Subject: six-rotor drone for inspecting parked airliners

We are a university research group studying how airliners can be checked for hail and lightning damage without staging. We need a six-rotor camera drone that we can build and alter ourselves, about 20 a year, for our own trials in partner hangars.

It carries an action camera of 70 x 45 x 23 mm and 115 g, with a 1/4-20 tripod thread. The camera must look from straight down to 25 degrees above level, stay level while the craft banks 25 degrees either way, and follow at 100 degrees a second. Leave a place for one more sensor of 0.1 kg, on M3 holes in a 30.5 mm square. We change experiments often, so the sensing equipment should come off as one unit, and a motor must be changeable with hand tools and no soldering.

A flight lasts 15 minutes. Our chargers are for 14.8 V lithium packs. Ready to fly, it should weigh under 6 kg, measure no more than 1.3 m across its turning propellers and stand no taller than 550 mm. If one rotor stops, the others must have the lift to bring it down under power. Allow for landings that put three times its weight on one side. The camera must stay 40 mm clear of the floor at every angle.

It works in dry hangars, where satellite signals fail, and must still hold its position. The pilot has to see at a glance which end is the tail. Ground crew must be able to stop the motors at the craft, and to disconnect the batteries without tools.

Our workshop mills, turns, welds, cuts and bends sheet, works wood and plastics, and prints in 3D. Suppliers do casting, moulding, grinding, surface finishing and circuit boards.

**Design reasoning**

## What 6 kg and a stopped rotor ask for

I size everything at the 6 kg limit, which is 59 N. If one rotor stops, the one opposite must idle to keep the craft level, so four rotors carry it. A 14 x 5.5 inch propeller on a 4006 motor of 620 rpm/V is rated here at 18 N. Four give 72 N and all six give 108 N, or 1.8 times the limit weight.

A landing on one side puts 3 x 59 = 177 N on one skid.

## Propellers inside 1.3 m

The motors stand on a circle of 400 mm radius, so neighbours are also 400 mm apart. Propellers of 356 mm leave 44 mm between their tips and measure 1,156 mm overall. Propellers of 12 inches would make a smaller craft, but ideal hover power rises as the disc area falls: about 437 W against 375 W at 6 kg.

At full throttle a motor draws about 21 A. At 0.0154 N m per ampere that is 0.32 N m, above its continuous 0.27 N m but below its 0.38 N m peak. Hovering at the limit weight needs 9.8 N a rotor, or about 0.18 N m.

## Tubes between two plates

Arms cut from flat plate would be simplest. A 3 mm plate 30 mm wide, however, would bend about 35 mm under 18 N. A tube of 18 x 0.8 mm in 7075 aluminium bends 1.5 mm. Its stress at the outer root clamp is 18 N x 304.5 mm / 178 mm³ = 31 MPa, far below yield. The bore also has to take three phase leads and, at its mouth, a socket 13.4 mm wide for the motor's plug.

Two 7075 plates, 204 mm across, 1.5 mm thick and 24 mm apart, hold the tubes. Each arm has clamps at radii of 56 and 92 mm. Thrust loads the inner one with 18 x 308 / 36 = 154 N and the outer one with 172 N, which is little for two M3 bolts each. The speed controllers lie in the bays between the arms.

Carbon plate would be lighter. Self-clinching nuts need metal that flows round them, though, and with 24 of them in the lower plate every root bolt can be tightened from above. I accept the extra mass. Plates that only carry equipment are phenolic laminate.

## Rotors that stay upright and come off quickly

A tube that turns in its clamp tilts its rotor. A dog-point screw at each end therefore keys the tube. The 2 mm dog sits in a 2.05 mm hole, and 0.05 mm of play at 9 mm radius is 0.3 degrees at each end. ISO 4028 lets the dog be as thin as 1.75 mm, which gives 1.9 degrees, so the screws must be gauged.

Each motor sits on its own plate above the tip clamp. Two screws from below release it, and a plug parts its leads. The clamp stays keyed, so the new motor stands where the old one did.

## Where the batteries go

Two 14.8 V packs of 8 Ah hold 237 Wh. At 46 mm high they cannot lie between the plates, and under the hub they would take the room of the sensing equipment. They lie on the sloping shoulders of the legs, one each side, just outside the propeller discs in plan. Two lips on each tray stop a pack from sliding down while its strap is open.

## Legs tied across the middle

Each leg is a pair of 2 mm plates in 7075, 28 mm wide and 45 mm apart, threaded on a 12 mm rail under the hub. They would swing about the rails, so two trussed bridges tie them together. With 177 N spread along one skid, a leg sees about 30 MPa. A skid of 10 x 1 mm tube, loaded only at its outermost bead, bends most at the holder's block and sees 177 x 142.5 / 58 = 435 MPa against a yield near 500 MPa. Printed nylon holders join skids to legs.

## A camera without backlash

To clear the front propeller, the camera would have to hang 580 mm ahead of the centre. A 0.4 kg mount there would pull the craft 2.3 N m nose-down. It goes under the hub instead, and the forward propeller crosses the view between 27 and 56 degrees above level.

Geared servos are easy to buy, but one degree of play moves the picture 87 mm on a skin 5 m away. Direct-drive motors turn both axes: roll, then tilt. The moving parts have about 0.0003 kg m² about the roll axis. Reaching 100 degrees a second in 0.05 s takes 0.01 N m, and a 3 mm error in the camera's balance adds 0.003 N m. Each motor gives 0.035 N m. The craft itself yaws, so there is no third motor. Four rubber dampers carry the mount, and pins through two of them catch it if the rubber fails.

## Finding its place, showing its tail

Two cameras 136 mm apart look down from under the tail edge of the hub, and a laser range finder measures height. A satellite receiver on a mast serves outdoors and holds the compass away from the heavy currents. The three rear arms wear yellow sleeves and tip cowls; the front sleeves are black.

## Current and leads

Hovering draws 680 / 14.8 = 46 A, and full throttle about 129 A. Two 90 A plugs share it, and either could carry the hover alone. A distribution board between the plates has a fuse for each rotor and separate 12 V and 5 V supplies for the payload. Each voltage has its own size of plug. The flight controller has two 5 V feeds. Leads to the camera cross both axes in slack loops.

## Making twenty a year

No piece repays a mould at this volume. Flat pieces are laser-cut or routed, so their windows and most of their holes come in the same cut. Clamps and hangers are milled from flat bar, tubes and mast are sawn to length, other round pieces are turned, and the camera cradle and pack trays are bent from sheet. Sleeves, cowls, skid holders and the mast foot are sintered in nylon, which allows thin hollow shapes. Motors, propellers, bearings, dampers, packs and all electronics but the distribution board are bought.

## Building and servicing

The landing gear is built first and serves as the stand. The lower plate goes on with its board and speed controllers, then clamps, upper plate, arms and mast. The payload deck arrives complete with computer and camera mount. Eight screws from below hold it, so it comes off as one unit once its leads are unplugged. Packs and propellers go on last.

## Against the brief

- **Camera fit, chargers:** met, with a 1/4-20 screw in a cradle drawn round the camera, and 14.8 V packs.
- **Width:** met, 1,156 of 1,300 mm.
- **Height:** met, 480 of 550 mm to the top of the satellite receiver.
- **Mass:** to be weighed. The budget is 4.4 kg; with the aluminium frame and all leads I expect about 5.1 kg, and the additions asked for below may use up nearly all that is left.
- **Flight time:** to be tested. Fifteen minutes at 680 W uses 170 of 237 Wh. Electronics take up to 41 W of the 680. At 5.1 kg the ideal hover power is 292 W, so the drive must reach 292 / 639 = 46 percent overall. If the additions bring the craft to 6 kg, it is 375 of 639 W, or 59 percent. Should the drive fall short, the packs must grow within the 6 kg or the additions shrink.
- **One rotor stopped:** lift met at 14.8 V, 72 N against 59 N at the limit weight. Thrust falls as the packs run down, so the lift left at the end of a flight is to be tested, as is control, above all in yaw.
- **Landing:** with the load spread along a skid, the legs hold at 30 MPa. Each bridge's upper chord takes 177 x 103.5 / 76 = 241 N; its sideways buckling is still to be worked out, as are the nylon holders. At one end of a skid, leverage can put 684 N on one bridge and 1,860 N in its chord, whose 40 mm panels buckle near 620 N. The bridges must be thickened, and that case then drop-tested.
- **Camera travel:** met, -90 to +30 degrees in tilt (+25 asked) and 30 degrees each way in roll (25 asked). Looking up, the forward propeller is in the picture, which is a shortfall, and the guard hoop asked for below will cross it about 25 degrees above level. Will the group accept that, or should the mount go ahead of the propeller, with the 2.3 N m to be balanced?
- **Camera speed:** met, 120 degrees a second against 100.
- **Floor clearance:** met, about 50 mm at full roll against 40 mm.
- **Extra sensor, motor change:** met, with M3 holes in a 30.5 mm square, and a plug already on the spare motor.
- **Equipment off as one unit:** partly met. Camera, computer, range finder and extra sensor come off together; the stereo cameras, sonars, infrared sensor and video transmitter stay on the craft. These must move onto a longer payload deck, from which the stereo cameras' view down is to be checked.
- **Holding position, seeing the tail:** to be tested.
- **Disconnecting:** met, by two plugs pulled by hand.
- **Stopping at the craft:** a switch on the rear panel does it, but a hand must reach in below turning propellers, which is a shortfall. The radio's cut-off switch is the safer way. The panel's switch must move to the guard hoop asked for below, midway between two rear rotors, and be shielded so that a hand can press it from outside but a bump in flight cannot.

The propellers run unguarded, so people and aircraft skin depend on distance: their protection is missed. A hoop round all six, inside the 1.3 m, must keep both off the blade tips; together with the extra sensor and all other additions it must stay under what the weighed craft leaves of the 6 kg, by my estimate 0.9 kg. Its struts are still to be worked out. They must run out below the blades from the arm tips, rise beyond the discs, and take a bump without letting the hoop into the blades.

There is no main fuse, because it would drop the craft, and the packs have no protection board. A short circuit could then start a fire, so each pack carries its own slow fuse of 125 A, taped on top of it in the plus lead. A 60 A fuse would bear the hover's 46 A, but if one fuse opens at full throttle, the other must take 129 A alone, more than twice 60 A. That is only 3 percent above 125 A, which a slow fuse bears for minutes, and its pack then carries the hover. Its plug and power module are rated at only 90 and 100 A, so the flight controller must cap the current at 90 A once a pack drops out. The packs are joined in parallel, so both feed a short anywhere beyond the fuses, even on one pack's own lead, and it can still open both fuses and drop the craft. A diode switch where each pack lead meets the board must keep the other pack out of a short on that lead. The balance leads come straight from the cells and bypass the fuses, so a short there can still start a fire; each core needs a small fuse at the pack. The sleeves are bonded, so a damaged arm tube takes its sleeve with it.

Not yet in the model that follows:

- **Needed before release:** blade guard, outside stop, longer deck, thicker bridges, current cap, diode switches, balance-lead fuses, the answer about the upward view.

design.py (build123d, millimetres) builds the pieces and their assembly, and ends with product, the parts list, where each made piece names the folder of its shop programs. Its other words: bodies: what moves as one, the first standing still; joins: how the copies of a body hold; joints: a tree, each at 0 in the pose drawn; cables: drawn only; order: each copy with the way it comes from, and how far; show: about six seconds of the product at work; yearly: how many are made in a year; spec: the ratings, loads, sizes and flows of such a product; drives: what moves each axis; tools: tool points with their payload; balances: it walks, flies, swims or balances. Part 1 of 3:

FILE: design.py
"""Six-rotor inspection drone. x to its right, y ahead, z up; the tail arm points to -y."""
from functools import cache
from math import copysign, cos, radians, sin, sqrt, tan

from build123d import *


# ---- Materials and standard holes
FRAME = "aluminium 7075-T6"
LAMINATE = "phenolic laminate"
ALLOY, SHEET = "aluminium 6061-T6", "aluminium 5052-H32"
THIN_T, FRAME_T, PLATE_T, THICK_T, TUBE_WALL = 1, 1.5, 2, 3, 0.8
M3, M3_CLEAR, M3_CORE, M25, M2, M2_CLEAR = 3, 3.2, 2.5, 2.5, 2, 2.2
CLINCH_HOLE = 4.2  # for a self-clinching nut M3, of the hardened kind for hard sheet
M3_FREE, M25_FREE = 3.4, 2.9  # across slits, and in laser-cut and printed pieces
THREAD_DEPTH, CORE_DEPTH = 7, 8.5  # blind M3 holes
EDGE, BOND, PRINT_PLAY = 0.3, 0.04, 0.4  # lead-in chamfer; play of a bonded seat, turned and printed
POST_D, RUBBER_GRIP = 6, 0.15  # rubber is drawn so far into what it grips
ON_BASE = (Align.CENTER, Align.CENTER, Align.MIN)

# ---- Arms
MOTOR_R, ARM_Z = 400, 320
ARM_ANGLES = [30 + 60 * k for k in range(6)]
BLACK_ARMS, YELLOW_ARMS, MAST_ARM, TAIL_ARM = (0, 1, 2), (3, 4, 5), 0, 4
TUBE_D, TUBE_FROM, TUBE_TO = 18, 52, 409
CLAMP_H, CLAMP_T = 12, 7  # half the height of a clamp; its width
SLIT_W, CLAMP_PLAY = 0.6, 0.03  # a slit closes before its tube yields; the bore's play while the screw is slack
ROOT_CLAMP_L, ROOT_BOLT_Y, ROOT_CLAMP_RS = 31, 12.5, (56, 92)
TIP_CLAMP_L, TIP_BOLT_Y, TIP_EYE_Y, TIP_EYE_D = 44, 18.5, 13, 5
TIP_SLIT_W = 1  # a tip clamp's long lips need this room to grip a tube at its lower limit
DOG_RS, DOG_D, DOG_HOLE, DOG_SCREW_L = (ROOT_CLAMP_RS[0], MOTOR_R), 2, 2.05, 4  # a dog-point screw at each end keys the tube to its clamp
TIP_PLATE_D, CLIP_WAY_D = 46, 10
MOTOR_PLUG, MOTOR_PLUG_R, PLUG_NOSE = (11, 13.4, 5.3), 412, (5, 11.4, 3.6)  # each half of an MR30, which parts outside the tube's mouth
PLUG_GRIP, GROMMET_WAY = 0.04, 13.6  # the plug's nose sticks in its socket, and the socket in the grommet
SLEEVE_FROM, SLEEVE_L, SLEEVE_H, SLEEVE_W, SLEEVE_WALL, SLEEVE_END = 225, 150, 30, 21, 0.8, 5
SLEEVE_BORE, SLEEVE_RIBS, SLEEVE_RIB_T = TUBE_D + PRINT_PLAY, (40, 63, 87, 110), 1.2  # the ribs bear on the tube
SEAM_GAP, SEAM_TABS, SEAM_TAB_L, SEAM_TAB_H = 0.3, (25, 75, 125), 16, 3.5  # a sleeve's two halves mesh along its sides
COWL_R, COWL_NOSE_R, COWL_NOSE_X, COWL_BLEND, COWL_WALL, COWL_H, COWL_SLOPE = 24.5, 12, 21, 10, 1.2, 30, 4
COWL_LUGS, COWL_LUG_D, COWL_LUG_H = [(12, 15), (12, -15)], 7, 6
LOWER_Z, UPPER_Z = ARM_Z - CLAMP_H - FRAME_T, ARM_Z + CLAMP_H  # undersides of the centre plates
FLOOR_Z, TOP_Z = LOWER_Z + FRAME_T, UPPER_Z + FRAME_T  # their upper faces

# ---- Rotor drive; z from the motor's foot
MOTOR_D, BASE_T, BASE_HUB_D, BASE_HUB_H = 45, 2, 30, 4.5
SCALLOPS, SCALLOP_R, SCALLOP_W = 6, 18.5, 6.5  # centre and width of each round notch
FOOT_SPACINGS = (19, 25)  # standard cross of M3 holes
TOWER_D, TOWER_H = 12, 23
STATOR_D, STATOR_Z, STATOR_H, STATOR_SLOTS, COIL_END, AIR_GAP = 40, 16, 6, 24, 4, 0.3
RING_Z, CAN_Z, CAN_TOP, BELL_TOP, BELL_SEAT = 9.5, 13.5, 29, 30, 32
BELL_UNDER, BELL_BOSS_D, BELL_BOSS_Z = 27.5, 17, 26
VENTS, VENT_R, VENT_W, VENT_ARC = 5, 15.5, 7, 34
SHAFT_D, SHAFT_TO, END_PLAY = 4, 50.5, 0.05
ADAPTER_D, ADAPTER_H, ADAPTER_BORE = 21, 15, SHAFT_D + 0.03
ADAPTER_EYE, ADAPTER_EYE_D = (5.4, 4.7), 4  # lightening holes
PROP_Z = BELL_SEAT + ADAPTER_H
PROP_D, PROP_HUB_D, PROP_HUB_T, PROP_HOLES = 356, 20, 4, [(0, 6), (0, -6)]  # 14 x 5.5 inch, holes 12 apart
PROP_CAP_D, PROP_CAP_T = 23, 2
BLADE = [(8, 11, 3.4, 0), (13, 12, 3.2, 3), (23, 16, 3, 16), (38, 25, 2.7, 23), (59, 33, 2.4, 21), (86, 33, 2.1, 15),
         (118, 28, 1.7, 11), (151, 20, 1.3, 8), (169, 14, 1, 7), (PROP_D / 2, 5, 0.6, 7)]  # radius, chord, thickness, angle
BLADE_ANGLES = (-20, 0, -10, 20, 0, 15)  # at rest, from +x

# ---- Hub
HUB_D, HUB_EYE_D, WINDOW_R, UPPER_WINDOW, LOWER_WINDOW = 204, 50, 74, (24, 20), (22, 12)
ESC_FROM, ESC_L, ESC_W, ESC_H = 52, 48, 24, 11
BOARD_D, BOARD_T, BOARD_LIFT, BOARD_SCREW_R = 82, 1.6, 3, 33
ESC_PAD_R, ESC_PAD_Y, PACK_PADS = 34, 8.5, {1: (0, 4.5), -1: (9, -4.5)}  # plus and minus of the right pack
OUTLETS = {"sender": (16, 8), "mount": (16, 0), "computer": (-16, -8), "alarm": (-16, 0)}  # fused, under the board
OUTLET, OUTLET_PITCH = (7.4, 5.8, 9.8), 2.5  # 12 V: JST-XH, two poles, mated
COMPUTER_PLUG = (OUTLET[0] + OUTLET_PITCH, *OUTLET[1:])  # 5 V: JST-XH with an empty third pole, too wide for every other outlet
ALARM_PLUG, ALARM_PITCH = (5.9, 4.5, 8), 2  # pack voltage: JST-PH, two poles, whose header takes no other lead
MODULE, MODULE_R, PACK_LEAD_D, PACK_LEAD_Y, PACK_LEAD_H = (32, 18, 9), 74, 5, 3, 4  # a power module in each pack's leads
TIE_R, TIE_Y, TIE_W, TIE_T, TIE_HEAD = 97, 6.2, 2.5, 1, (4.5, 4.5, 3.5)  # ties that take the pull off the pack leads
BOARD_Z = FLOOR_Z + BOARD_LIFT
DECK_D, DECK_POST_R, DECK_POST_L, WING_AT, WING = 168, 76, 30, (92, -31), (82, 40)
DECK_Z = TOP_Z + DECK_POST_L
DAMPER_H, DAMPER_D, DAMPER_NECK, DAMPER_LIP, DAMPER_LIP_T, DAMPER_BORE = 18, 15, 7, 12, 1.5, 4
PILOT_PLATE, PILOT_DAMPERS, PILOT = (72, 100), (54, 82), (42, 70, 16)
PILOT_Z = DECK_Z + PLATE_T + DAMPER_H
RECEIVER, RECEIVER_AT, LOGGER, LOGGER_Y = (50, 32, 18), (104, -31), (56, 20, 22), -66
RADIO, RADIO_CLAMP_RS, AERIAL_REACH, AERIAL_L, AERIAL_D, AERIAL_LEAN = (70, 42, 20), (152, 196), 41, 76, 8, 10
RADIO_R = sum(RADIO_CLAMP_RS) / 2
MAST_R, MAST_D, MAST_L, FOOT_W, FOOT_T, FOOT_BOSS_D, FOOT_H = 176, 4, 131, 11, 3, 9, 11
FOOT_TONGUE = (40, 8, 1.5)
WASHER_D, WASHER_T = 7, 0.5  # ISO 7089 M3, between the bolts' heads and the nylon foot
HEAD_D, HEAD_T, HEAD_BOSS_D, HEAD_H, HEAD_SOCKET, HEAD_LEAD_R, PUCK_D, PUCK_H = 34, 2, 7, 12, 8, 6.5, 55, 10
HEAD_BORE, HEAD_LEAD_D = MAST_D + 0.1, 4
HEAD_Z = UPPER_Z + FOOT_T + MAST_L - HEAD_SOCKET

# ---- Stereo camera bar under the tail edge of the hub
BAR_Y, BAR_W, BAR_T, BAR_BODY, BAR_SCREW_X = -93, 26, 4, (98, 24, 24), 27
POD_X, POD_PLATE, POD_POST, POD_H, POD_D, POD_LENS_D = 68, (38, 32), (14, 11), 20, 24, 16
POD_RING_H, S_MOUNT = 8, 12  # S-mount, M12 x 0.5
BAR_Z = LOWER_Z - BAR_T

# ---- Rails and hangers
RAIL_X, RAIL_Z, RAIL_D, RAIL_L = 77.5, 275, 12, 130  # 12 mm payload rails, 155 apart
RAIL_HOLE = RAIL_D + 0.2
HANGER_T, HANGER_RING, HANGER_WAIST, HANGER_FOOT, HANGER_SCREW_X = 6, 18, 10, (24, 7), 9
EAR_L, PINCH_Z, PANEL_SCREW_DROP = 18, 13.5, 17
DROP_EYES, DROP_EYE_D = (26, 33.5, 41, 48.5), 6  # lightening holes, from the rail
PAYLOAD_Z, PAYLOAD_Y, PAYLOAD_DECK = 212, 45, (182, 108)
HANGER_REACH, DROP_REACH = LOWER_Z - RAIL_Z, RAIL_Z - PAYLOAD_Z - PLATE_T
PANEL, PANEL_Z, PANEL_Y = (176, 60), 256, -PAYLOAD_Y - HANGER_T / 2
ALARM, ALARM_AT, DIGITS = (52, 38, 10), (-24, 263), (16, 22, 2)
SENDER, SENDER_AT, DOME_D, DOME_H, DOME_STEM = (40, 28, 10), (42, 257), 36, 18, 6
COMPUTER, COMPUTER_Y, MOUNT_BOARD, MOUNT_BOARD_Y = (80, 44, 20), 54, (46, 24, 6), -40  # the computer lies ahead, for balance
RANGER, RANGER_AT, BARREL_D, BARREL_L, BARREL_PITCH = (44, 20, 18), (80, -3), 15, 12, 22  # both beams pass outside the camera mount's sweep
SEAT_AT, SEAT_PITCH, SEAT_DROP = (-68, 4), 30.5, 15  # for a further sensor under the deck: M3 on the standard 30.5 mm square
SWITCH_AT, SWITCH_D, SWITCH_HOLE, SWITCH_BACK = (48, 276), 8, 6, 8

# ---- Landing gear
LEG_W, LEG_GAP, KNEE_R, SHIN_R, KNEE_X, SHOULDER, LEG_FOOT_Z = 28, 45, 166, 286, 26, 45, 14  # radii of the centre line
KNEE_Z = RAIL_Z + RAIL_X - KNEE_X - KNEE_R * sqrt(2)
TRUSS_PITCH, TRUSS_BAR, BRIDGE_RIM = 20, 5, 10.5
BRIDGE_S, SPACER_ANGLES, SHIN_SPACER_ANGLE = 62, (31, 22), -4
SKID_X, SKID_Z, SKID_D, SKID_WALL, SKID_L, SKID_CAP_L = 181, 6.5, 10, 1, 336, 28
HOLDER_D, HOLDER_L, HOLDER_W, HOLDER_H, HOLDER_SCREWS = 13, 90, 24, 18, [(-7, 13.5), (7, 13.5)]
PACK, PACK_R, PACK_Y, PACK_S, PACK_WINDOW = (52, 160, 46), 5, 5, 19, (36, 30)  # the packs are slid ahead until the craft hangs level
PACK_CELLS = 8  # four in series, two in parallel
FUSE, FUSE_AT, FUSE_LEAD_Y = (16, 58, 14), (13, -40), -20  # on top of each pack, between its leads and its strap
TRAY_L, TRAY_BAR, TRAY_BAR_X, TRAY_SCREW_Y, PAD_T, STRAP_W, STRAP_T = 72, 8, 15, 11, 4, 16, 1.5
LIP_H, LIP_W, LIP_BEND_R = 13, 14, 1.5  # two lips on the tray's lower edge, one each side of the strap
NOTCH_W, NOTCH_DEPTH = STRAP_W + 1, STRAP_T + 0.5
PLUG, PLUG_AT, PLUG_HEADING, PLUG_RISE, BALANCE_AT = (32, 21, 10), (190, -56, 314), 130, 15, (108, -94, 250)
SONAR, SONAR_AT, SENSOR_BOX, SENSOR_AT = (20, 24, 2), (187, 39), (30, 35, 12), (-188, 110)
BUZZER_D, BUZZER_AT, LAMP, LAMP_AT = 24, (169, 119), (7, 7, 3), (168, 158)

# ---- Camera mount; w runs from a housing's open face to its cap
CAMERA_Z, ROLL_Y, TILT_Y, TILT_X = 104, -14, 24, 23
ROLL_RANGE, TILT_RANGE, OVERRUN = (-30, 30), (-90, 30), 3
HOUSING_D, HOUSING_T, HOUSING_W, HOUSING_BORE, HOUSING_DEPTH, HOUSING_SCREW_Y = 32, 17, 28, 29, 14, 9
LEAD_HOLE_R, LEAD_HOLE_D, PIN_R, PIN_D, PIN_DEPTH, PIN_L, TILT_PIN_ANGLE = 12.75, 3, 18, 3, 6, 12, 36
PIN_HOLE_D, PIN_CORE_D, PIN_CORE_DEPTH = PIN_D - 0.02, 2.8, 7  # a pin stops where the reamed length ends
BEARING_683 = (3, 7, 3, 4.3)  # bore, outside, width, inner ring
SEAT_683 = BEARING_683[1] - 0.01  # N7
STEM_FROM, STEM_D, STEM_SEAT_D, STEM_FLANGE_D, STEM_TO, STEM_BORE = 0.5, 10, 12, 20, 21, 5.6
SMALL_STATOR_D, SMALL_STATOR_W, SMALL_STATOR_H, SMALL_SLOTS, SMALL_POLES = 22, 3, 8, 12, 14
CUP_D, CUP_BORE, CUP_FACE, CUP_FLOOR, CUP_RIM, CUP_SCREW_R = 28, 26, -3.5, -0.5, 12, 7
CUP_LEDGE_D, CUP_LEDGE_W, CUP_BOSS_D = 25, 2, 5  # the magnets stop on the ledge, and the boss centres the link
PIVOT_D, PIVOT_FROM, PIVOT_TO, PIVOT_PRESS = 3, -5.5, 25.5, 0.03  # pressed into the cup up to its shoulder
PIVOT_SHOULDER_D, RELIEF_D, RELIEF_W = 4, 2.8, 0.5  # the shoulder bears on an inner ring only; the relief lets the wheel run out
JOURNAL_D = BEARING_683[0] - 0.01  # ground to h5: it slides through both inner rings, so that no press force crosses the balls
COLLAR_D, COLLAR_BORE, COLLAR_L, COLLAR_NOSE, COLLAR_SCREW_W = 8, JOURNAL_D + 0.02, 7, 0.4, 2.3
NECK_D, NECK_W = 2.6, 2  # in the shaft, for the collar's set screw
MAGNET_D, MAGNET_T, MAGNET_SEAT = 4, 2, 4.1
SENSOR_D, SENSOR_SEAT, SENSOR_T = 18, 18.1, 1
CAP_D, CAP_H, CAP_DEPTH, CAP_EDGE, CAP_SLOT_W, CAP_SCREW_W, CAP_THREAD = 22, 15, 13.5, 0.8, 6, 2, 4
LINK_T, CRADLE_T, CRADLE_BEND_R, SHELF_END, LOBE_W, STOP_SLOT_W = 3, 2, 2, -38, 9, 3.6
LINK_TIE_R, TILT_LEAD_D = 28, 1.5  # the tie lies round the tilt housing's column, so far from the tilt axis
CAMERA, CAMERA_X, LENS_D = (70, 23, 45), -25, 24  # so placed, the camera balances the tilt motor
CAMERA_TRIM, CAMERA_SLOT_W, INERTIAL_X = 3, 6.6, 1  # it slides so far each way
ROLL_REACH, TILT_REACH = 56, TILT_Y - (ROLL_Y - CUP_FACE + LINK_T)
MOUNT_DAMPERS, MOUNT_POST_PITCH, MOUNT_POST_L, DAMPER_PAD_R = [(41, -3), (0, 32), (-41, -3), (0, -46)], 54, 30, 8
CATCH_D, CATCH_HEAD_D, CATCH_HEAD_T, CATCH_GAP = 2.5, 11, 1.5, 3  # anti-drop pins through the front and rear dampers
SWING_Z = CAMERA_Z + ROLL_REACH  # underside of the plate that hangs on the dampers
HANG_Z = SWING_Z + PLATE_T + DAMPER_H


def polar(r, angle, x=0, y=0):
    return x + r * cos(radians(angle)), y + r * sin(radians(angle))


def turned(point, angle):
    x, y = point[:2]
    return (*polar(y, angle + 90, *polar(x, angle)), *point[2:])


def corners(x, y):
    return [(x, y), (-x, y), (-x, -y), (x, -y)]


def on_shoulder(s, out=0):
    """A point of a leg: s up its straight shoulder from the knee, out from its centre line."""
    return polar(s, SHOULDER + 90, *polar(KNEE_R + out, SHOULDER, KNEE_X, KNEE_Z))


# ---- Hole patterns
BAY_ANGLES = [a + 30 for a in ARM_ANGLES]  # the bays between the arms
ROOT_HOLES = [turned((r, s * ROOT_BOLT_Y), a) for a in ARM_ANGLES for r in ROOT_CLAMP_RS for s in (1, -1)]
TIP_EYES = corners(TIP_EYE_Y, CLAMP_H / 2 + 0.5)
TIP_HOLES = [(0, TIP_BOLT_Y), (0, -TIP_BOLT_Y)]
FOOT_HOLES = [polar(FOOT_SPACINGS[k % 2] / 2, 45 + 90 * k) for k in range(4)]
BOARD_HOLES = corners(*polar(BOARD_SCREW_R, ARM_ANGLES[0]))
OUTLET_PINS = {  # plus, minus and any empty pole, from the rim inward
    name: [(OUTLETS[name][0] + copysign(pitch, OUTLETS[name][0]) * (0.5 - k), OUTLETS[name][1]) for k in range(poles)]
    for name, pitch, poles in (("sender", OUTLET_PITCH, 2), ("mount", OUTLET_PITCH, 2), ("computer", OUTLET_PITCH, 3), ("alarm", ALARM_PITCH, 2))}
DOG_HOLES = [polar(DOG_RS[0], a) for a in ARM_ANGLES]
DECK_HOLES = [polar(DECK_POST_R, a) for a in (60, 120, 240, 300)]
HANGER_Y = (LEG_GAP - HANGER_T) / 2
HANGER_HOLES = [(x + s * HANGER_SCREW_X, y) for x, y in corners(RAIL_X, HANGER_Y) for s in (1, -1)]
DROP_HOLES = [(x + s * HANGER_SCREW_X, y) for x, y in corners(RAIL_X, PAYLOAD_Y) for s in (1, -1)]
BAR_HOLES = [(BAR_SCREW_X, BAR_Y), (-BAR_SCREW_X, BAR_Y)]
POD_HOLES = [(side * (POD_X + s * POD_POST[0]), BAR_Y + s * POD_POST[1]) for side in (1, -1) for s in (1, -1)]
PILOT_HOLES = corners(PILOT_DAMPERS[0] / 2, PILOT_DAMPERS[1] / 2)
MOUNT_HOLES = corners(MOUNT_POST_PITCH / 2, MOUNT_POST_PITCH / 2)
SEAT_HOLES = [(SEAT_AT[0] + x, SEAT_AT[1] + y) for x, y in corners(SEAT_PITCH / 2, SEAT_PITCH / 2)]
SWING_HOLES = [(s * HOUSING_SCREW_Y, ROLL_Y - HOUSING_T / 2) for s in (1, -1)]
LINK_HOLES = [(TILT_X + HOUSING_T / 2, s * HOUSING_SCREW_Y) for s in (1, -1)]
CUP_HOLES = [(CUP_SCREW_R, 0), (-CUP_SCREW_R, 0)]
SHIN_X = KNEE_X + KNEE_R - SHIN_R
BRIDGE_HOLE = on_shoulder(BRIDGE_S)
SPACER_HOLES = [*(polar(KNEE_R, a, KNEE_X, KNEE_Z) for a in SPACER_ANGLES), polar(SHIN_R, SHIN_SPACER_ANGLE, SHIN_X, KNEE_Z)]
TRAY_BAR_HOLES = [on_shoulder(PACK_S + s * TRAY_BAR_X, (LEG_W - TRAY_BAR) / 2) for s in (1, -1)]
HOLDER_HOLES = [(SKID_X + x, SKID_Z + z) for x, z in HOLDER_SCREWS]
TRAY_HOLES = corners(TRAY_BAR_X, TRAY_SCREW_Y)
PANEL_HOLES = [(s * RAIL_X, RAIL_Z - PANEL_SCREW_DROP) for s in (1, -1)]


# ---- Features that many pieces share
def pierce(points, d):
    """Round holes in the open sketch."""
    with Locations(*points):
        Circle(d / 2, mode=Mode.SUBTRACT)


def window(points, w, h, r=5, angle=0):
    """Windows with round corners in the open sketch."""
    with Locations(*points):
        RectangleRounded(w, h, r, rotation=angle, mode=Mode.SUBTRACT)


def half_section(*points):
    """Half the section of a round piece, as (radius, z)."""
    with BuildSketch(Plane.XZ) as section:
        with BuildLine():
            Polyline(*points, close=True)
        make_face()
    return section.sketch


def web(points, r):
    """The outline that runs r outside a ring of points."""
    with BuildSketch() as outline:
        with BuildLine():
            Polyline(*points, close=True)
        make_face()
        offset(amount=r)
    return outline.sketch


def blind_threads(*places):
    """Blind M3 holes in the open part, into the faces at these places."""
    with Locations(*places):
        CounterBoreHole(M3_CORE / 2, M3 / 2, THREAD_DEPTH, CORE_DEPTH)


def lead_ins(d, *places):
    """Chamfers on the mouths of a bore in the open part, in the faces at these places."""
    with Locations(*places):
        Cone(d / 2, d / 2 + EDGE, EDGE, align=(Align.CENTER, Align.CENTER, Align.MAX), mode=Mode.SUBTRACT)


def tube(d, wall, length, lead_in=True):
    with BuildPart() as part:
        Cylinder(d / 2, length, align=ON_BASE)
        if lead_in:
            chamfer(part.edges().filter_by(GeomType.CIRCLE), EDGE)
        Hole(d / 2 - wall)
    return part.part


# ---- Hub
@cache
def make_lower_plate():
    with BuildPart() as plate:
        with BuildSketch():
            Circle(HUB_D / 2)
            pierce([(0, 0)], HUB_EYE_D)
            for a in ARM_ANGLES + BAY_ANGLES:
                window([polar(WINDOW_R, a)], *LOWER_WINDOW, angle=a)
            pierce(ROOT_HOLES, CLINCH_HOLE)
            pierce(BOARD_HOLES + HANGER_HOLES + BAR_HOLES, M3_FREE)
        extrude(amount=FRAME_T)
    return plate.part


@cache
def make_upper_plate():
    with BuildPart() as plate:
        with BuildSketch():
            Circle(HUB_D / 2)
            pierce([(0, 0)], 96)
            for a in ARM_ANGLES:
                window([polar(WINDOW_R, a)], *UPPER_WINDOW, angle=a)
            window([(MODULE_R, 0), (-MODULE_R, 0)], 20, 30)
            pierce(ROOT_HOLES + DECK_HOLES + corners(TIE_R, TIE_Y), M3_FREE)
            pierce(BAR_HOLES + DOG_HOLES, 5)  # for the driver
        extrude(amount=FRAME_T)
    return plate.part


@cache
def make_equipment_deck():
    with BuildPart() as deck:
        with BuildSketch() as outline:
            Circle(DECK_D / 2)
            with Locations(WING_AT):
                RectangleRounded(*WING, 6)
            fillet([v for v in outline.vertices() if abs(Vector(v).length - DECK_D / 2) < 0.01 and abs(v.Y) > 1], 5)
            window([(0, 0)], 74, 64, 8)
            window([(58, 0), (-58, 0)], 28, 70, 8)
            window([(0, 58)], 34, 36, 8)
            window([RECEIVER_AT], 34, 18)
            pierce(PILOT_HOLES, DAMPER_NECK)
            pierce(DECK_HOLES, M3_CLEAR)
        extrude(amount=PLATE_T)
    return deck.part


@cache
def make_controller_plate():
    with BuildPart() as plate:
        with BuildSketch():
            RectangleRounded(*PILOT_PLATE, 9)
            window([(0, 0)], 56, 54)
            pierce(PILOT_HOLES, DAMPER_NECK)
        extrude(amount=PLATE_T)
    return plate.part


@cache
def make_distribution_board():
    with BuildPart() as board:
        with BuildSketch():
            Circle(BOARD_D / 2)
            pierce(BOARD_HOLES, M3_CLEAR)
            pierce([turned(pad, side) for pad in PACK_PADS.values() for side in (0, 180)], 4.4)  # for 10 AWG
            pierce([turned((ESC_PAD_R, s * ESC_PAD_Y), a) for a in BAY_ANGLES for s in (1, -1)], 2.15)  # for 16 AWG
            pierce(OUTLET_PINS["sender"] + OUTLET_PINS["mount"], 1)
            pierce(OUTLET_PINS["computer"], 0.95)
            pierce(OUTLET_PINS["alarm"], 0.75)
        extrude(amount=BOARD_T)
    return board.part


# ---- Arms
@cache
def make_arm_tube():
    with BuildPart() as arm:
        add(tube(TUBE_D, TUBE_WALL, TUBE_TO - TUBE_FROM))
        with Locations(*[Location((-TUBE_D / 2, 0, r - TUBE_FROM), (0, -90, 0)) for r in DOG_RS]):  # in line, in the upper wall
            Hole(DOG_HOLE / 2, 2 * TUBE_WALL)
    return arm.part


def collar(length, bolt_y, slit_w, eyes=()):
    """A block about the tube's axis (x), slit toward +y; one of its two bolts draws the slit shut. The thread on top takes a dog-point screw."""
    with BuildPart() as block:
        with BuildSketch(Plane.YZ) as outline:
            Rectangle(length, 2 * CLAMP_H)
            fillet(outline.vertices(), 1)
            pierce([(0, 0)], TUBE_D + CLAMP_PLAY)
            Rectangle(length, slit_w, align=(Align.MIN, Align.CENTER), mode=Mode.SUBTRACT)
            if eyes:
                pierce(eyes, TIP_EYE_D)
        extrude(amount=CLAMP_T / 2, both=True)
        lead_ins(TUBE_D + CLAMP_PLAY, *[Location((s * CLAMP_T / 2, 0, 0), (0, 90 * s, 0)) for s in (1, -1)])
        with Locations((0, bolt_y), (0, -bolt_y)):
            Hole(M3_FREE / 2)
        with Locations((0, 0, CLAMP_H)):
            Hole(M3 / 2, CLAMP_H / 2)
    return block.part


@cache
def make_root_clamp():
    return collar(ROOT_CLAMP_L, ROOT_BOLT_Y, SLIT_W)


@cache
def make_tip_clamp():
    return collar(TIP_CLAMP_L, TIP_BOLT_Y, TIP_SLIT_W, TIP_EYES)


@cache
def make_motor_plate():
    """It lifts off with its motor when the two tip screws are out; the clamp stays keyed to the tube."""
    with BuildPart() as plate:
        with BuildSketch():
            Circle(TIP_PLATE_D / 2)
            pierce([(0, 0)], CLIP_WAY_D)
            pierce(TIP_HOLES, CLINCH_HOLE)
            pierce(FOOT_HOLES, M3_FREE)
        extrude(amount=FRAME_T)
    return plate.part


@cache
def make_tip_plate():
    with BuildPart() as plate:
        with BuildSketch():
            Circle(TIP_PLATE_D / 2)
            pierce(TIP_HOLES, M3_FREE)
            pierce(COWL_LUGS, 2.6)
        extrude(amount=THIN_T)
    return plate.part


@cache
def make_sleeve():
    """Half of an oval fairing along z, hollow between the collars and ribs that are bonded on the tube; its tabs mesh with the other half."""
    nose = [(0, 0.4, 2.6), (1.5, 0.1, 0.9), (SLEEVE_END - 1, 0, 0)]  # along, less in half width, less in half height
    with BuildPart() as sleeve:
        for z, dw, dh in nose + [(SLEEVE_L - z, dw, dh) for z, dw, dh in reversed(nose)]:
            with BuildSketch(Plane.XY.offset(z)):
                Ellipse(SLEEVE_H / 2 - dh, SLEEVE_W / 2 - dw)
        loft(ruled=True)
        with BuildSketch(Plane.XY.offset(SLEEVE_END)):
            Ellipse(SLEEVE_H / 2 - SLEEVE_WALL, SLEEVE_W / 2 - SLEEVE_WALL)
        extrude(amount=SLEEVE_L - 2 * SLEEVE_END, mode=Mode.SUBTRACT)
        with BuildSketch(*[Plane.XY.offset(z) for z in SLEEVE_RIBS]):
            Ellipse((SLEEVE_H - SLEEVE_WALL) / 2, (SLEEVE_W - SLEEVE_WALL) / 2)
        extrude(amount=SLEEVE_RIB_T / 2, both=True)
        Hole(SLEEVE_BORE / 2)
        for side in (1, -1):  # tabs on one side, notches on the other
            with BuildSketch(Plane.XZ):
                with Locations((SEAM_GAP / 2, 0)):
                    Rectangle(SLEEVE_H, 3 * SLEEVE_L, align=(Align.MAX, Align.CENTER))
                with Locations(*[(SEAM_GAP / 2, z) for z in SEAM_TABS]):
                    Rectangle(2 * SEAM_TAB_H, SEAM_TAB_L - side * SEAM_GAP, mode=Mode.SUBTRACT if side > 0 else Mode.ADD)
            extrude(amount=side * SLEEVE_W, mode=Mode.SUBTRACT)
    return sleeve.part


def egg(less):
    """The plan of a cowl, less a wall: a round body that blends into a round nose."""
    with BuildSketch() as plan:
        Circle(COWL_R - less)
        with Locations((COWL_NOSE_X, 0)):
            Circle(COWL_NOSE_R - less)
        fillet([v for v in plan.vertices() if abs(v.Y) > 1], COWL_BLEND + less)
    return plan.sketch


@cache
def make_cowl():
    """The yellow wall round a tip clamp and its lead loop; z = 0 lies on the tip plate."""
    with BuildPart() as cowl:
        extrude(egg(0), amount=2 * COWL_H)
        extrude(egg(COWL_WALL), amount=2 * COWL_H, mode=Mode.SUBTRACT)
        split(bisect_by=Plane((0, 0, COWL_H), z_dir=(-sin(radians(COWL_SLOPE)), 0, cos(radians(COWL_SLOPE)))), keep=Keep.BOTTOM)
        with BuildSketch():
            for x, y in COWL_LUGS:
                SlotCenterPoint((x * 1.2, y * 1.2), (x, y), COWL_LUG_D)
            add(egg(COWL_WALL / 2), mode=Mode.INTERSECT)
            pierce(COWL_LUGS, 1.8)
        extrude(amount=COWL_LUG_H)
        with BuildSketch(Plane.YZ):
            with Locations((0, CLAMP_H)):
                Circle(SLEEVE_BORE / 2)
        extrude(amount=-COWL_R - 1, mode=Mode.SUBTRACT)
    return cowl.part


# ---- Rotor drive: a 4006 outrunner, 620 rpm/V, bought complete and balanced; its bearings and magnets are not drawn
@cache
def make_motor_base():
    r, bore = MOTOR_D / 2, SHAFT_D / 2 + END_PLAY
    with BuildPart() as base:
        revolve(half_section((bore, 0), (r - EDGE, 0), (r, EDGE), (r, BASE_T), (BASE_HUB_D / 2, BASE_T), (BASE_HUB_D / 2, BASE_HUB_H),
                             (TOWER_D / 2, BASE_HUB_H), (TOWER_D / 2, TOWER_H), (bore, TOWER_H)), Axis.Z)
        with BuildSketch():  # scallops let air in; two clear the motor plate's nuts
            with PolarLocations(SCALLOP_R + SCALLOP_W / 2, SCALLOPS, 180 / SCALLOPS):
                SlotCenterToCenter(SCALLOP_W, SCALLOP_W)
        extrude(amount=BASE_T, mode=Mode.SUBTRACT)
        with Locations(*FOOT_HOLES):
            Hole(M3 / 2, BASE_HUB_H)
    return base.part


def wound_stator(d, bore, z, height, slots, coil_end):
    """A lamination stack with a coil on each tooth."""
    yoke, shoe = bore / 2 + d / 16, d / 2 - d / 40
    coil_from = yoke + d / 20
    pitch = 2 * tan(radians(180 / slots))
    with BuildPart() as stator:
        with BuildSketch(Plane.XY.offset(z)):
            Circle(d / 2)
            Circle(shoe, mode=Mode.SUBTRACT)
            with PolarLocations(d / 2, slots, 180 / slots):
                Rectangle(d / 8, 1, mode=Mode.SUBTRACT)
            with PolarLocations((yoke + shoe) / 2, slots):
                Rectangle(shoe - yoke + 0.6, 1.4)
            Circle(yoke)
            pierce([(0, 0)], bore)
        extrude(amount=height)
        with BuildSketch(Plane.XY.offset(z - coil_end)):
            with PolarLocations((coil_from + shoe - 0.4) / 2, slots):
                Polygon(*[(k * (shoe - 0.4 - coil_from) / 2, s * (r * pitch - 0.5) / 2) for k, r, s in
                          ((-1, coil_from, -1), (1, shoe, -1), (1, shoe, 1), (-1, coil_from, 1))], align=None)
        extrude(amount=height + 2 * coil_end)
    return stator.part


def magnet_set(outside, inside, z, height, poles):
    """Arc magnets of alternating polarity on their spacing ring."""
    with BuildPart() as magnets:
        with BuildSketch(Plane.XY.offset(z)):
            Circle((outside - BOND) / 2)
            pierce([(0, 0)], inside)
        extrude(amount=height)
        with BuildSketch(Plane.XY.offset(z + 1)):
            with PolarLocations(inside / 2, poles):
                Rectangle(outside - inside + 1, 1)
        extrude(amount=height, mode=Mode.SUBTRACT)
    return magnets.part


@cache
def make_motor_stator():
    return wound_stator(STATOR_D, TOWER_D, STATOR_Z, STATOR_H, STATOR_SLOTS, COIL_END)


@cache
def make_motor_can():
    r, bore = MOTOR_D / 2, STATOR_D / 2 + AIR_GAP
    with BuildPart() as can:
        revolve(half_section((bore, CAN_Z), (r, CAN_Z), (r, CAN_TOP), (bore, CAN_TOP)), Axis.Z)
    return can.part


@cache
def make_bell_ring():
    return make_ring(STATOR_D + 2 * AIR_GAP, MOTOR_D, CAN_Z - RING_Z)


@cache
def make_bell_top():
    """The vented top of the bell, with the shaft."""
    r, spigot, shaft = MOTOR_D / 2, STATOR_D / 2 + AIR_GAP, SHAFT_D / 2
    with BuildPart() as top:
        revolve(half_section((0, 0), (shaft, 0), (shaft, TOWER_H + END_PLAY), (shaft + 1, TOWER_H + END_PLAY), (shaft + 1, BELL_BOSS_Z),
                             (BELL_BOSS_D / 2, BELL_BOSS_Z), (BELL_BOSS_D / 2, BELL_UNDER), (spigot, BELL_UNDER), (spigot, CAN_TOP), (r, CAN_TOP),
                             (r, BELL_TOP - EDGE), (r - EDGE, BELL_TOP), (ADAPTER_D / 2, BELL_TOP), (ADAPTER_D / 2, BELL_SEAT), (shaft, BELL_SEAT),
                             (shaft, SHAFT_TO - EDGE), (shaft - EDGE, SHAFT_TO), (0, SHAFT_TO)), Axis.Z)
        with BuildSketch(Plane.XY.offset(BELL_UNDER)):
            for k in range(VENTS):
                SlotArc(CenterArc((0, 0), VENT_R, 360 / VENTS * k, VENT_ARC, mode=Mode.PRIVATE), VENT_W)
        extrude(amount=BELL_TOP - BELL_UNDER, mode=Mode.SUBTRACT)
        with Locations(*PROP_HOLES):
            Hole(M3 / 2, 2 * BELL_SEAT)
    return top.part


@cache
def make_adapter():
    with BuildPart() as adapter:
        Cylinder(ADAPTER_D / 2, ADAPTER_H, align=ON_BASE)
        chamfer(adapter.edges().filter_by(GeomType.CIRCLE), EDGE)
        Hole(ADAPTER_BORE / 2)
        lead_ins(ADAPTER_BORE, Pos(0, 0, ADAPTER_H), Rot(180, 0, 0))
        with Locations(*PROP_HOLES):
            Hole(M3_CLEAR / 2)
        with Locations(*corners(*ADAPTER_EYE)):
            Hole(ADAPTER_EYE_D / 2)
    return adapter.part


@cache
def make_propeller_cap():
    with BuildPart() as cap:
        Cylinder(PROP_CAP_D / 2, PROP_CAP_T, align=ON_BASE)
        chamfer(cap.edges().sort_by(Axis.Z)[-1], 2 * EDGE)
        with Locations(*PROP_HOLES):
            Hole(M3_CLEAR / 2)
    return cap.part


@cache
def make_propeller(hand):
    """hand: 1 turns anticlockwise seen from above, -1 clockwise."""
    with BuildPart() as propeller:
        for way in (1, -1):
            for r, chord, thick, angle in BLADE:
                camber = chord / 25 * (angle > 5)
                foil = lambda *points: [turned((way * hand * u * chord, v), way * hand * angle) for u, v in points]
                with BuildSketch(Plane.YZ.offset(way * r).shift_origin((way * r, 0, PROP_HUB_T / 2))):
                    with BuildLine():
                        for face in (1, -1):
                            Spline(*foil((0.45, 0), (0.37, camber * 0.4 + face * thick * 0.33), (0.1, camber + face * thick / 2),
                                         (-0.25, camber * 0.7 + face * thick * 0.33), (-0.55, 0)))
                    make_face()
            loft()
        Cylinder(PROP_HUB_D / 2, PROP_HUB_T, align=ON_BASE)
        Hole((SHAFT_D + 0.05) / 2)
        with Locations(*PROP_HOLES):
            Hole(M3_CLEAR / 2)
    return propeller.part


# ---- Mast
@cache
def make_mast_foot():
    with BuildPart() as foot:
        with BuildSketch():
            RectangleRounded(FOOT_W, ROOT_CLAMP_L, 3)
            pierce([(0, ROOT_BOLT_Y), (0, -ROOT_BOLT_Y)], M3_FREE)
        extrude(amount=FOOT_T)
        with BuildSketch():  # the tongue along the arm, for tying down the lead
            SlotOverall(*FOOT_TONGUE[:2])
        extrude(amount=FOOT_TONGUE[2])
        socket = (MAST_D + PRINT_PLAY) / 2
        revolve(half_section((socket, FOOT_T), (FOOT_BOSS_D / 2 + 0.5, FOOT_T), (FOOT_BOSS_D / 2 - 0.5, FOOT_H),
                             (socket + EDGE, FOOT_H), (socket, FOOT_H - EDGE)), Axis.Z)
    return foot.part


@cache
def make_mast():
    with BuildPart() as mast:
        Cylinder(MAST_D / 2, MAST_L, align=ON_BASE)
    return mast.part


@cache
def make_mast_head():
    socket = HEAD_BORE / 2
    with BuildPart() as head:
        revolve(half_section((socket, 0), (HEAD_BOSS_D / 2 - EDGE, 0), (HEAD_BOSS_D / 2, EDGE), (HEAD_BOSS_D / 2, HEAD_H - HEAD_T), (HEAD_D / 2, HEAD_H - HEAD_T),
                             (HEAD_D / 2, HEAD_H), (0, HEAD_H), (0, HEAD_SOCKET), (socket, HEAD_SOCKET)), Axis.Z)
        lead_ins(HEAD_BORE, Rot(180, 0, 0))
        with Locations((HEAD_LEAD_R, 0)):  # for the receiver's lead
            Hole(HEAD_LEAD_D / 2)
    return head.part


# ---- Stereo camera bar
@cache
def make_bar_plate():
    with BuildPart() as plate:
        with BuildSketch() as outline:
            with Locations((0, BAR_Y)):
                Rectangle(2 * POD_X, BAR_W)
            with Locations((POD_X, BAR_Y), (-POD_X, BAR_Y)):
                Rectangle(*POD_PLATE)
            fillet([v for v in outline.vertices() if abs(v.X) > POD_X], 5)
            fillet([v for v in outline.vertices() if abs(v.X) < POD_X], 1.4)
            pierce(BAR_HOLES + POD_HOLES, M3_CLEAR)
            pierce([(s * ROOT_BOLT_Y, -ROOT_CLAMP_RS[1]) for s in (1, -1)], 7)  # for the tail clamp's nuts
        extrude(amount=BAR_T)
    return plate.part


@cache
def make_pod_plate():
    with BuildPart() as plate:
        with BuildSketch() as outline:
            Circle(POD_D / 2 + 1)
            SlotCenterPoint((0, 0), POD_POST, 9)
            fillet([v for v in outline.vertices() if abs(Vector(v).length - POD_D / 2 - 1) < 0.01 and abs(v.Y) > 0.1], 3)
            pierce([(0, 0)], POD_LENS_D + 0.2)
            pierce([POD_POST, turned(POD_POST, 180)], M3_CLEAR)
        extrude(amount=THICK_T)
    return plate.part


# ---- Rails and what hangs on them
@cache
def make_rail():
    return tube(RAIL_D, TUBE_WALL, RAIL_L)


def hanger(reach, panel_screw=False):
    """A slit ring about the rail (y), with its foot at z = reach; the pinch screw comes from +x."""
    with BuildPart() as part:
        with BuildSketch(Plane.XZ) as outline:
            with Locations((0, -EAR_L)):
                Rectangle(HANGER_WAIST, EAR_L + reach, align=(Align.CENTER, Align.MIN))
            Circle(HANGER_RING / 2)
            with Locations((0, reach)):
                Rectangle(*HANGER_FOOT, align=(Align.CENTER, Align.MAX))
            fillet([v for v in outline.vertices() if abs(abs(v.X) - HANGER_WAIST / 2) < 0.01 and v.Y > 1 - EAR_L], 2.4)
            pierce([(0, 0)], RAIL_D + CLAMP_PLAY)
            Rectangle(SLIT_W, EAR_L, align=(Align.CENTER, Align.MAX), mode=Mode.SUBTRACT)
            if panel_screw:
                pierce([(0, PANEL_SCREW_DROP)], M3)
                pierce([(0, z) for z in DROP_EYES], DROP_EYE_D)
        extrude(amount=HANGER_T / 2, both=True)
        lead_ins(RAIL_D + CLAMP_PLAY, *[Location((0, s * HANGER_T / 2, 0), (-90 * s, 0, 0)) for s in (1, -1)])
        with Locations((HANGER_SCREW_X, 0, reach), (-HANGER_SCREW_X, 0, reach)):
            Hole(M3 / 2, HANGER_FOOT[1] + 1)
        for way, d in ((1, M3_FREE), (-1, M3)):
            with BuildSketch(Plane.YZ):
                with Locations((0, -PINCH_Z)):
                    Circle(d / 2)
            extrude(amount=way * HANGER_RING, mode=Mode.SUBTRACT)
    return part.part


@cache
def make_rail_hanger():
    return hanger(HANGER_REACH)


@cache
def make_payload_hanger():
    return hanger(DROP_REACH, panel_screw=True)


@cache
def make_payload_deck():
    with BuildPart() as deck:
        with BuildSketch() as outline:
            RectangleRounded(*PAYLOAD_DECK, 8)
            with Locations((0, COMPUTER_Y)):
                RectangleRounded(COMPUTER[0], 32, 6)
            fillet([v for v in outline.vertices() if abs(v.X) == COMPUTER[0] / 2 and v.Y < 55], 4)
            window([(0, 0)], 60, 38)
            window([(60, -27), (-60, -27)], 42, 18)
            window([(62, 23)], 38, 22)
            window([SEAT_AT], 22, 22)
            window([(0, 50)], 56, 22)
            pierce(MOUNT_HOLES + DROP_HOLES + SEAT_HOLES, M3_CLEAR)
        extrude(amount=PLATE_T)
    return deck.part


@cache
def make_rear_panel():
    with BuildPart() as panel:
        with BuildSketch():
            with Locations((0, PANEL_Z)):
                RectangleRounded(*PANEL, 10)
            pierce([(RAIL_X, RAIL_Z), (-RAIL_X, RAIL_Z)], RAIL_HOLE)
            window([ALARM_AT], ALARM[0] - 12, ALARM[1] - 12)
            window([SENDER_AT], SENDER[0] - 12, SENDER[1] - 12)
            pierce([SWITCH_AT], SWITCH_HOLE)
            pierce(PANEL_HOLES, M3_CLEAR)
        extrude(amount=PLATE_T)
    return panel.part


# ---- Landing gear; a plate's y is the height above the floor
@cache
def make_leg_plate():
    """Hands carry the craft by its legs: the cut edges of leg plates and bridges are to be broken on both faces, which is not drawn."""
    rail = Vector(RAIL_X, RAIL_Z)
    with BuildPart() as plate:
        with BuildSketch() as outline:
            with BuildLine():
                feet = []
                for out in (LEG_W / 2, -LEG_W / 2):
                    knee = CenterArc((KNEE_X, KNEE_Z), KNEE_R + out, 0, SHOULDER)
                    feet.append((SHIN_X + sqrt((SHIN_R + out) ** 2 - (KNEE_Z - LEG_FOOT_Z) ** 2), LEG_FOOT_Z))
                    RadiusArc(knee @ 0, feet[-1], SHIN_R + out)
                    Line(knee @ 1, rail + Vector(polar(out, SHOULDER)))
                CenterArc(rail, LEG_W / 2, SHOULDER, 180)
                Line(*feet)
            make_face()
            fillet(outline.vertices().group_by(Axis.Y)[0], 3)
            pierce([rail], RAIL_HOLE)
            pierce([SONAR_AT], 6)  # for the sonar's lead
            pierce([BRIDGE_HOLE, *SPACER_HOLES, *TRAY_BAR_HOLES, *HOLDER_HOLES], M3_FREE)
        extrude(amount=PLATE_T)
    return plate.part


def truss_window(nodes):
    """The opening between three bars."""
    with BuildSketch() as opening:
        add(web(nodes, -TRUSS_BAR / 2))
        fillet(opening.vertices(), 2.5)
    return opening.sketch


@cache
def make_bridge():  # a truss that ties the two legs together
    x, z = BRIDGE_HOLE
    chords = (RAIL_Z + BRIDGE_RIM - TRUSS_BAR / 2, z - BRIDGE_RIM + TRUSS_BAR / 2)
    nodes = [(k * TRUSS_PITCH, chords[k % 2]) for k in range(-3, 4)]
    with BuildPart() as bridge:
        with BuildSketch():
            add(web([(x, z), (RAIL_X, RAIL_Z), (-RAIL_X, RAIL_Z), (-x, z)], BRIDGE_RIM))
            for k in range(len(nodes) - 2):
                add(truss_window(nodes[k:k + 3]), mode=Mode.SUBTRACT)
            pierce([(RAIL_X, RAIL_Z), (-RAIL_X, RAIL_Z)], RAIL_HOLE)
            pierce([(x, z), (-x, z)], M3_FREE)
        extrude(amount=FRAME_T)
    return bridge.part


@cache
def make_leg_spacer():
    with BuildPart() as spacer:
        Cylinder(POST_D / 2, LEG_GAP)
        chamfer(spacer.edges().filter_by(GeomType.CIRCLE), EDGE)
        blind_threads(Pos(0, 0, LEG_GAP / 2), Location((0, 0, -LEG_GAP / 2), (180, 0, 0)))
    return spacer.part


@cache
def make_tray_bar():
    """A square spacer along y, with its top at z = 0 and a notch for the strap."""
    with BuildPart() as bar:
        Box(TRAY_BAR, LEG_GAP, TRAY_BAR, align=(Align.CENTER, Align.CENTER, Align.MAX))
        Box(TRAY_BAR, NOTCH_W, 2 * NOTCH_DEPTH, mode=Mode.SUBTRACT)
        with Locations((0, TRAY_SCREW_Y), (0, -TRAY_SCREW_Y)):
            Hole(M3 / 2)
        blind_threads(*[Location((0, s * LEG_GAP / 2, -TRAY_BAR / 2), (-90 * s, 0, 0)) for s in (1, -1)])
    return bar.part


LIP_X = PACK[0] / 2 - LIP_BEND_R  # where the lips' bend starts
LIP_YS = [s * (NOTCH_W + LIP_W) / 2 for s in (1, -1)]


def tray_floor():
    """The floor of a pack tray, up to the bend of its lips; +x runs downhill."""
    with BuildSketch() as floor:
        with Locations((-PACK[0] / 2, 0)):
            RectangleRounded(PACK[0] / 2 + LIP_X - FRAME_T, TRAY_L, 5, align=(Align.MIN, Align.CENTER))
        with Locations(*[(LIP_X, y) for y in LIP_YS]):
            Rectangle(2 * FRAME_T, LIP_W, align=(Align.MAX, Align.CENTER))
        window([(0, 0)], 18, 52)
        pierce(TRAY_HOLES, M3_FREE)
    return floor.sketch


def tray_lips():
    """The two lips, from the end of their bend (x = 0) to their tips."""
    with BuildSketch() as lips:
        with Locations(*[(0, y) for y in LIP_YS]):
            Rectangle(LIP_H - LIP_BEND_R, LIP_W, align=(Align.MIN, Align.CENTER))
        fillet(lips.vertices().group_by(Axis.X)[-1], 3)
    return lips.sketch


@cache
def make_pack_tray():
    """Bent from sheet; the lips bear the pack on the slope while its strap is open."""
    with BuildPart() as tray:
        extrude(tray_floor(), amount=FRAME_T)
        for y in LIP_YS:
            with BuildSketch(Plane.XZ.offset(-y)):
                with Locations((LIP_X, FRAME_T + LIP_BEND_R)):
                    Circle(LIP_BEND_R + FRAME_T)
                    Circle(LIP_BEND_R, mode=Mode.SUBTRACT)
                    Rectangle(10, 10, align=(Align.MIN, Align.MAX), mode=Mode.INTERSECT)
            extrude(amount=LIP_W / 2, both=True)
        extrude(Plane((PACK[0] / 2, 0, FRAME_T + LIP_BEND_R), (0, 0, 1), (1, 0, 0)) * tray_lips(), amount=FRAME_T, dir=(1, 0, 0))
    return tray.part


@cache
def make_pack_pad():
    """Self-adhesive hook-and-loop tape, one half on the tray and one on the pack, which it keeps from sliding lengthwise."""
    with BuildPart() as pad:
        with BuildSketch():
            RectangleRounded(PACK[0] - 2 * PACK_R, TRAY_L - 2, 4)
            pierce(TRAY_HOLES, 7)
        extrude(amount=PAD_T)
    return pad.part


@cache
def make_skid():
    return tube(SKID_D, SKID_WALL, SKID_L, lead_in=False)


@cache
def make_skid_holder():
    """A sleeve about the skid (y), with a block that stands between the leg plates."""
    with BuildPart() as holder:
        with BuildSketch(Plane.XZ):
            with BuildLine():
                Polyline((4, 3), (HOLDER_W / 2, 8), (HOLDER_W / 2, HOLDER_H), (-HOLDER_W / 2, HOLDER_H), (-HOLDER_W / 2, 8), (-4, 3), close=True)
            make_face()
            pierce(HOLDER_SCREWS, 2.3)
        extrude(amount=LEG_GAP / 2, both=True)
        with Locations((0, 0, 3)):
            Box(HOLDER_W, LEG_GAP - 16, HOLDER_H, align=ON_BASE, mode=Mode.SUBTRACT)
        Cylinder(HOLDER_D / 2, HOLDER_L, rotation=(90, 0, 0))
        Cylinder((SKID_D + PRINT_PLAY) / 2, HOLDER_L, rotation=(90, 0, 0), mode=Mode.SUBTRACT)
    return holder.part


# ---- Camera mount
@cache
def make_hang_plate():
    with BuildPart() as plate:
        with BuildSketch():
            add(web([p for pair in zip(MOUNT_DAMPERS, MOUNT_HOLES) for p in pair], DAMPER_PAD_R))
            pierce([(0, -3)], 44)
            pierce(MOUNT_DAMPERS, DAMPER_NECK)
            pierce(MOUNT_HOLES, M3_CLEAR)
        extrude(amount=PLATE_T)
    return plate.part


@cache
def make_swing_plate():
    with BuildPart() as plate:
        with BuildSketch():
            add(web(MOUNT_DAMPERS, DAMPER_PAD_R))
            pierce([(0, 4)], 34)
            pierce(MOUNT_DAMPERS, DAMPER_NECK)
            pierce(SWING_HOLES, M3_CLEAR)
        extrude(amount=PLATE_T)
    return plate.part


ROLL_PIN, TILT_PIN = polar(PIN_R, 0), polar(PIN_R, -TILT_PIN_ANGLE)
ROLL_POCKET, TILT_POCKET = (33.5, 24, 23), (23, 13, 11)  # middle, length and width; they lighten the columns


def housing(reach, pin, pocket):
    """A motor housing about z, on a column that ends at x = reach."""
    with BuildPart() as part:
        with BuildSketch() as outline:
            Circle(HOUSING_D / 2)
            Rectangle(reach, HOUSING_W, align=(Align.MIN, Align.CENTER))
            fillet([v for v in outline.vertices() if 1 < v.X < HOUSING_D / 2], 10)
            fillet(outline.vertices().group_by(Axis.X)[-1], 1.5)
        extrude(amount=HOUSING_T)
        with BuildSketch():
            Circle(HOUSING_BORE / 2)
            with Locations((pocket[0], 0)):
                RectangleRounded(*pocket[1:], 3.5)
        extrude(amount=HOUSING_DEPTH, mode=Mode.SUBTRACT)
        Hole(STEM_SEAT_D / 2)
        lead_ins(STEM_SEAT_D, Pos(0, 0, HOUSING_T))
        lead_ins(HOUSING_BORE, Rot(180, 0, 0))
        with Locations((LEAD_HOLE_R, 0)):
            Hole(LEAD_HOLE_D / 2)
        with Locations(pin):
            Hole(PIN_HOLE_D / 2, PIN_DEPTH)
            Hole(PIN_CORE_D / 2, PIN_CORE_DEPTH)
        blind_threads(*[Location((reach, s * HOUSING_SCREW_Y, HOUSING_T / 2), (0, 90, 0)) for s in (1, -1)])
    return part.part


@cache
def make_roll_housing():
    return housing(ROLL_REACH, ROLL_PIN, ROLL_POCKET)


@cache
def make_tilt_housing():
    return housing(TILT_REACH, TILT_PIN, TILT_POCKET)

@cache
def make_stator_stem():
    seat, width = SEAT_683, BEARING_683[2]
    tip, body, flange = [(d - BOND) / 2 for d in (STEM_D, STEM_SEAT_D, STEM_FLANGE_D)]
    shoulder = SMALL_STATOR_W + SMALL_STATOR_H
    with BuildPart() as stem:
        revolve(half_section((seat / 2 + EDGE, STEM_FROM), (tip - EDGE, STEM_FROM), (tip, STEM_FROM + EDGE), (tip, shoulder), (body - EDGE, shoulder),
                             (body, shoulder + EDGE), (body, HOUSING_T), (flange, HOUSING_T), (flange, STEM_TO - EDGE), (flange - EDGE, STEM_TO),
                             (seat / 2 + EDGE, STEM_TO), (seat / 2, STEM_TO - EDGE), (seat / 2, STEM_TO - width), (STEM_BORE / 2, STEM_TO - width),
                             (STEM_BORE / 2, STEM_FROM + width), (seat / 2, STEM_FROM + width), (seat / 2, STEM_FROM + EDGE)), Axis.Z)
        with Locations(Pos(0, -flange, HOUSING_T + CAP_SCREW_W) * Rot(90, 0, 0)):  # for the cap's screw
            CounterBoreHole(0.8, M2 / 2, CAP_THREAD, CAP_THREAD + 1)
    return stem.part


@cache
def make_rotor_cup():
    r, bore, boss = CUP_D / 2, (PIVOT_D - PIVOT_PRESS) / 2, CUP_BOSS_D / 2
    with BuildPart() as cup:
        revolve(half_section((bore, PIVOT_FROM), (boss - EDGE, PIVOT_FROM), (boss, PIVOT_FROM + EDGE), (boss, CUP_FACE), (r - EDGE, CUP_FACE),
                             (r, CUP_FACE + EDGE), (r, CUP_RIM), (CUP_BORE / 2 + EDGE, CUP_RIM), (CUP_BORE / 2, CUP_RIM - EDGE), (CUP_BORE / 2, CUP_LEDGE_W),
                             (CUP_LEDGE_D / 2, CUP_LEDGE_W), (CUP_LEDGE_D / 2, CUP_FLOOR), (bore, CUP_FLOOR)), Axis.Z)
        lead_ins(2 * bore, Pos(0, 0, CUP_FLOOR))
        with Locations(*CUP_HOLES):
            Hole(M25 / 2)
    return cup.part


@cache
def make_pivot_shaft():
    """Its seat is pressed into the cup; the journal beyond the shoulder slides in the bearings."""
    seat, shoulder, relief, r, neck = [d / 2 for d in (PIVOT_D, PIVOT_SHOULDER_D, RELIEF_D, JOURNAL_D, NECK_D)]
    w = STEM_TO + COLLAR_SCREW_W - NECK_W / 2
    with BuildPart() as shaft:
        revolve(half_section((0, PIVOT_FROM), (seat - EDGE, PIVOT_FROM), (seat, PIVOT_FROM + EDGE), (seat, CUP_FLOOR), (shoulder, CUP_FLOOR),
                             (shoulder, STEM_FROM), (relief, STEM_FROM), (relief, STEM_FROM + RELIEF_W), (r, STEM_FROM + RELIEF_W),
                             (r, w), (neck, w), (neck, w + NECK_W), (r, w + NECK_W), (r, PIVOT_TO - EDGE), (r - EDGE, PIVOT_TO), (0, PIVOT_TO)), Axis.Z)
    return shaft.part


@cache
def make_pivot_collar():
    """Pushed against the bearing's inner ring and then set, it takes up the end play; its pocket centres the encoder's magnet."""
    r, bore, nose, floor = COLLAR_D / 2, COLLAR_BORE / 2, BEARING_683[3] / 2, COLLAR_L - MAGNET_T
    with BuildPart() as collar:
        revolve(half_section((bore, 0), (nose, 0), (nose, COLLAR_NOSE), (r, COLLAR_NOSE), (r, COLLAR_L - EDGE), (r - EDGE, COLLAR_L),
                             (MAGNET_SEAT / 2, COLLAR_L), (MAGNET_SEAT / 2, floor), (bore, floor)), Axis.Z)
        lead_ins(MAGNET_SEAT, Pos(0, 0, COLLAR_L))
        with Locations(Pos(r, 0, COLLAR_SCREW_W) * Rot(0, 90, 0)):
            Hole(M2 / 2, r)
    return collar.part


@cache
def make_encoder_cap():
    """It is screwed on the stem's flange and centres the sensor's board in its floor; the slot takes the board's socket."""
    r, bore, seat, ledge = CAP_D / 2, STEM_FLANGE_D / 2, SENSOR_SEAT / 2, CAP_DEPTH - SENSOR_T
    with BuildPart() as cap:
        revolve(half_section((bore, 0), (r, 0), (r, CAP_H - CAP_EDGE), (r - CAP_EDGE, CAP_H), (0, CAP_H), (0, CAP_DEPTH), (seat, CAP_DEPTH),
                             (seat, ledge), (bore, ledge)), Axis.Z)
        lead_ins(2 * bore, Rot(180, 0, 0))
        Box(CAP_D, CAP_SLOT_W, ledge, align=(Align.MIN, Align.CENTER, Align.MIN), mode=Mode.SUBTRACT)
        with Locations(Pos(0, -r, CAP_SCREW_W) * Rot(90, 0, 0)):
            Hole(M2_CLEAR / 2, r / 2)
    return cap.part


def stop_lobe(start, sweep):
    """The hub of a link: a disc with a lobe, whose arc slot takes the stop pin."""
    with BuildSketch() as lobe:
        Circle(HOUSING_W / 2)
        with BuildLine():
            rim = CenterArc((0, 0), PIN_R + LOBE_W / 2, start - 14, sweep + 28)
            Polyline(rim @ 1, (0, 0), rim @ 0)
        make_face()
        fillet([v for v in lobe.vertices() if Vector(v).length > PIN_R], 2)
    return lobe.sketch


def link_holes(start, sweep):
    """In the open sketch: pilot, cup screws and the stop slot."""
    pierce([(0, 0)], CUP_BOSS_D + 0.2)
    pierce(CUP_HOLES, M25_FREE)
    SlotArc(CenterArc((0, 0), PIN_R, start, sweep, mode=Mode.PRIVATE), STOP_SLOT_W, mode=Mode.SUBTRACT)


@cache
def make_roll_link():
    slot = (90 + ROLL_RANGE[0] - OVERRUN, ROLL_RANGE[1] - ROLL_RANGE[0] + 2 * OVERRUN)
    with BuildPart() as link:
        with BuildSketch() as outline:
            add(stop_lobe(*slot))
            Rectangle(TILT_X + HOUSING_T, HOUSING_W, align=(Align.MIN, Align.CENTER))
            fillet(outline.vertices().group_by(Axis.X)[-1], 2)
            link_holes(*slot)
            pierce(LINK_HOLES, M3_FREE)
        extrude(amount=LINK_T)
    return link.part


SHELF_Z, CHEEK_X = -CAMERA[2] / 2, TILT_X + CUP_FACE - CRADLE_T  # the inner faces of the cradle
CAMERA_SCREW_D = 6.35  # tripod thread, 1/4-20 UNC


def cheek():
    """The upright of the cradle, down to its bend; x ahead, y up."""
    slot = (180 - TILT_PIN_ANGLE - TILT_RANGE[1] - OVERRUN, TILT_RANGE[1] - TILT_RANGE[0] + 2 * OVERRUN)
    with BuildSketch() as outline:
        add(stop_lobe(*slot))
        Rectangle(CAMERA[1], -SHELF_Z - CRADLE_BEND_R, align=(Align.CENTER, Align.MAX))
        with Locations((0, SHELF_Z + CRADLE_BEND_R)):  # the lobe ends at the bend
            Rectangle(2 * HOUSING_W, LOBE_W, align=(Align.CENTER, Align.MAX), mode=Mode.SUBTRACT)
        link_holes(*slot)
    return outline.sketch
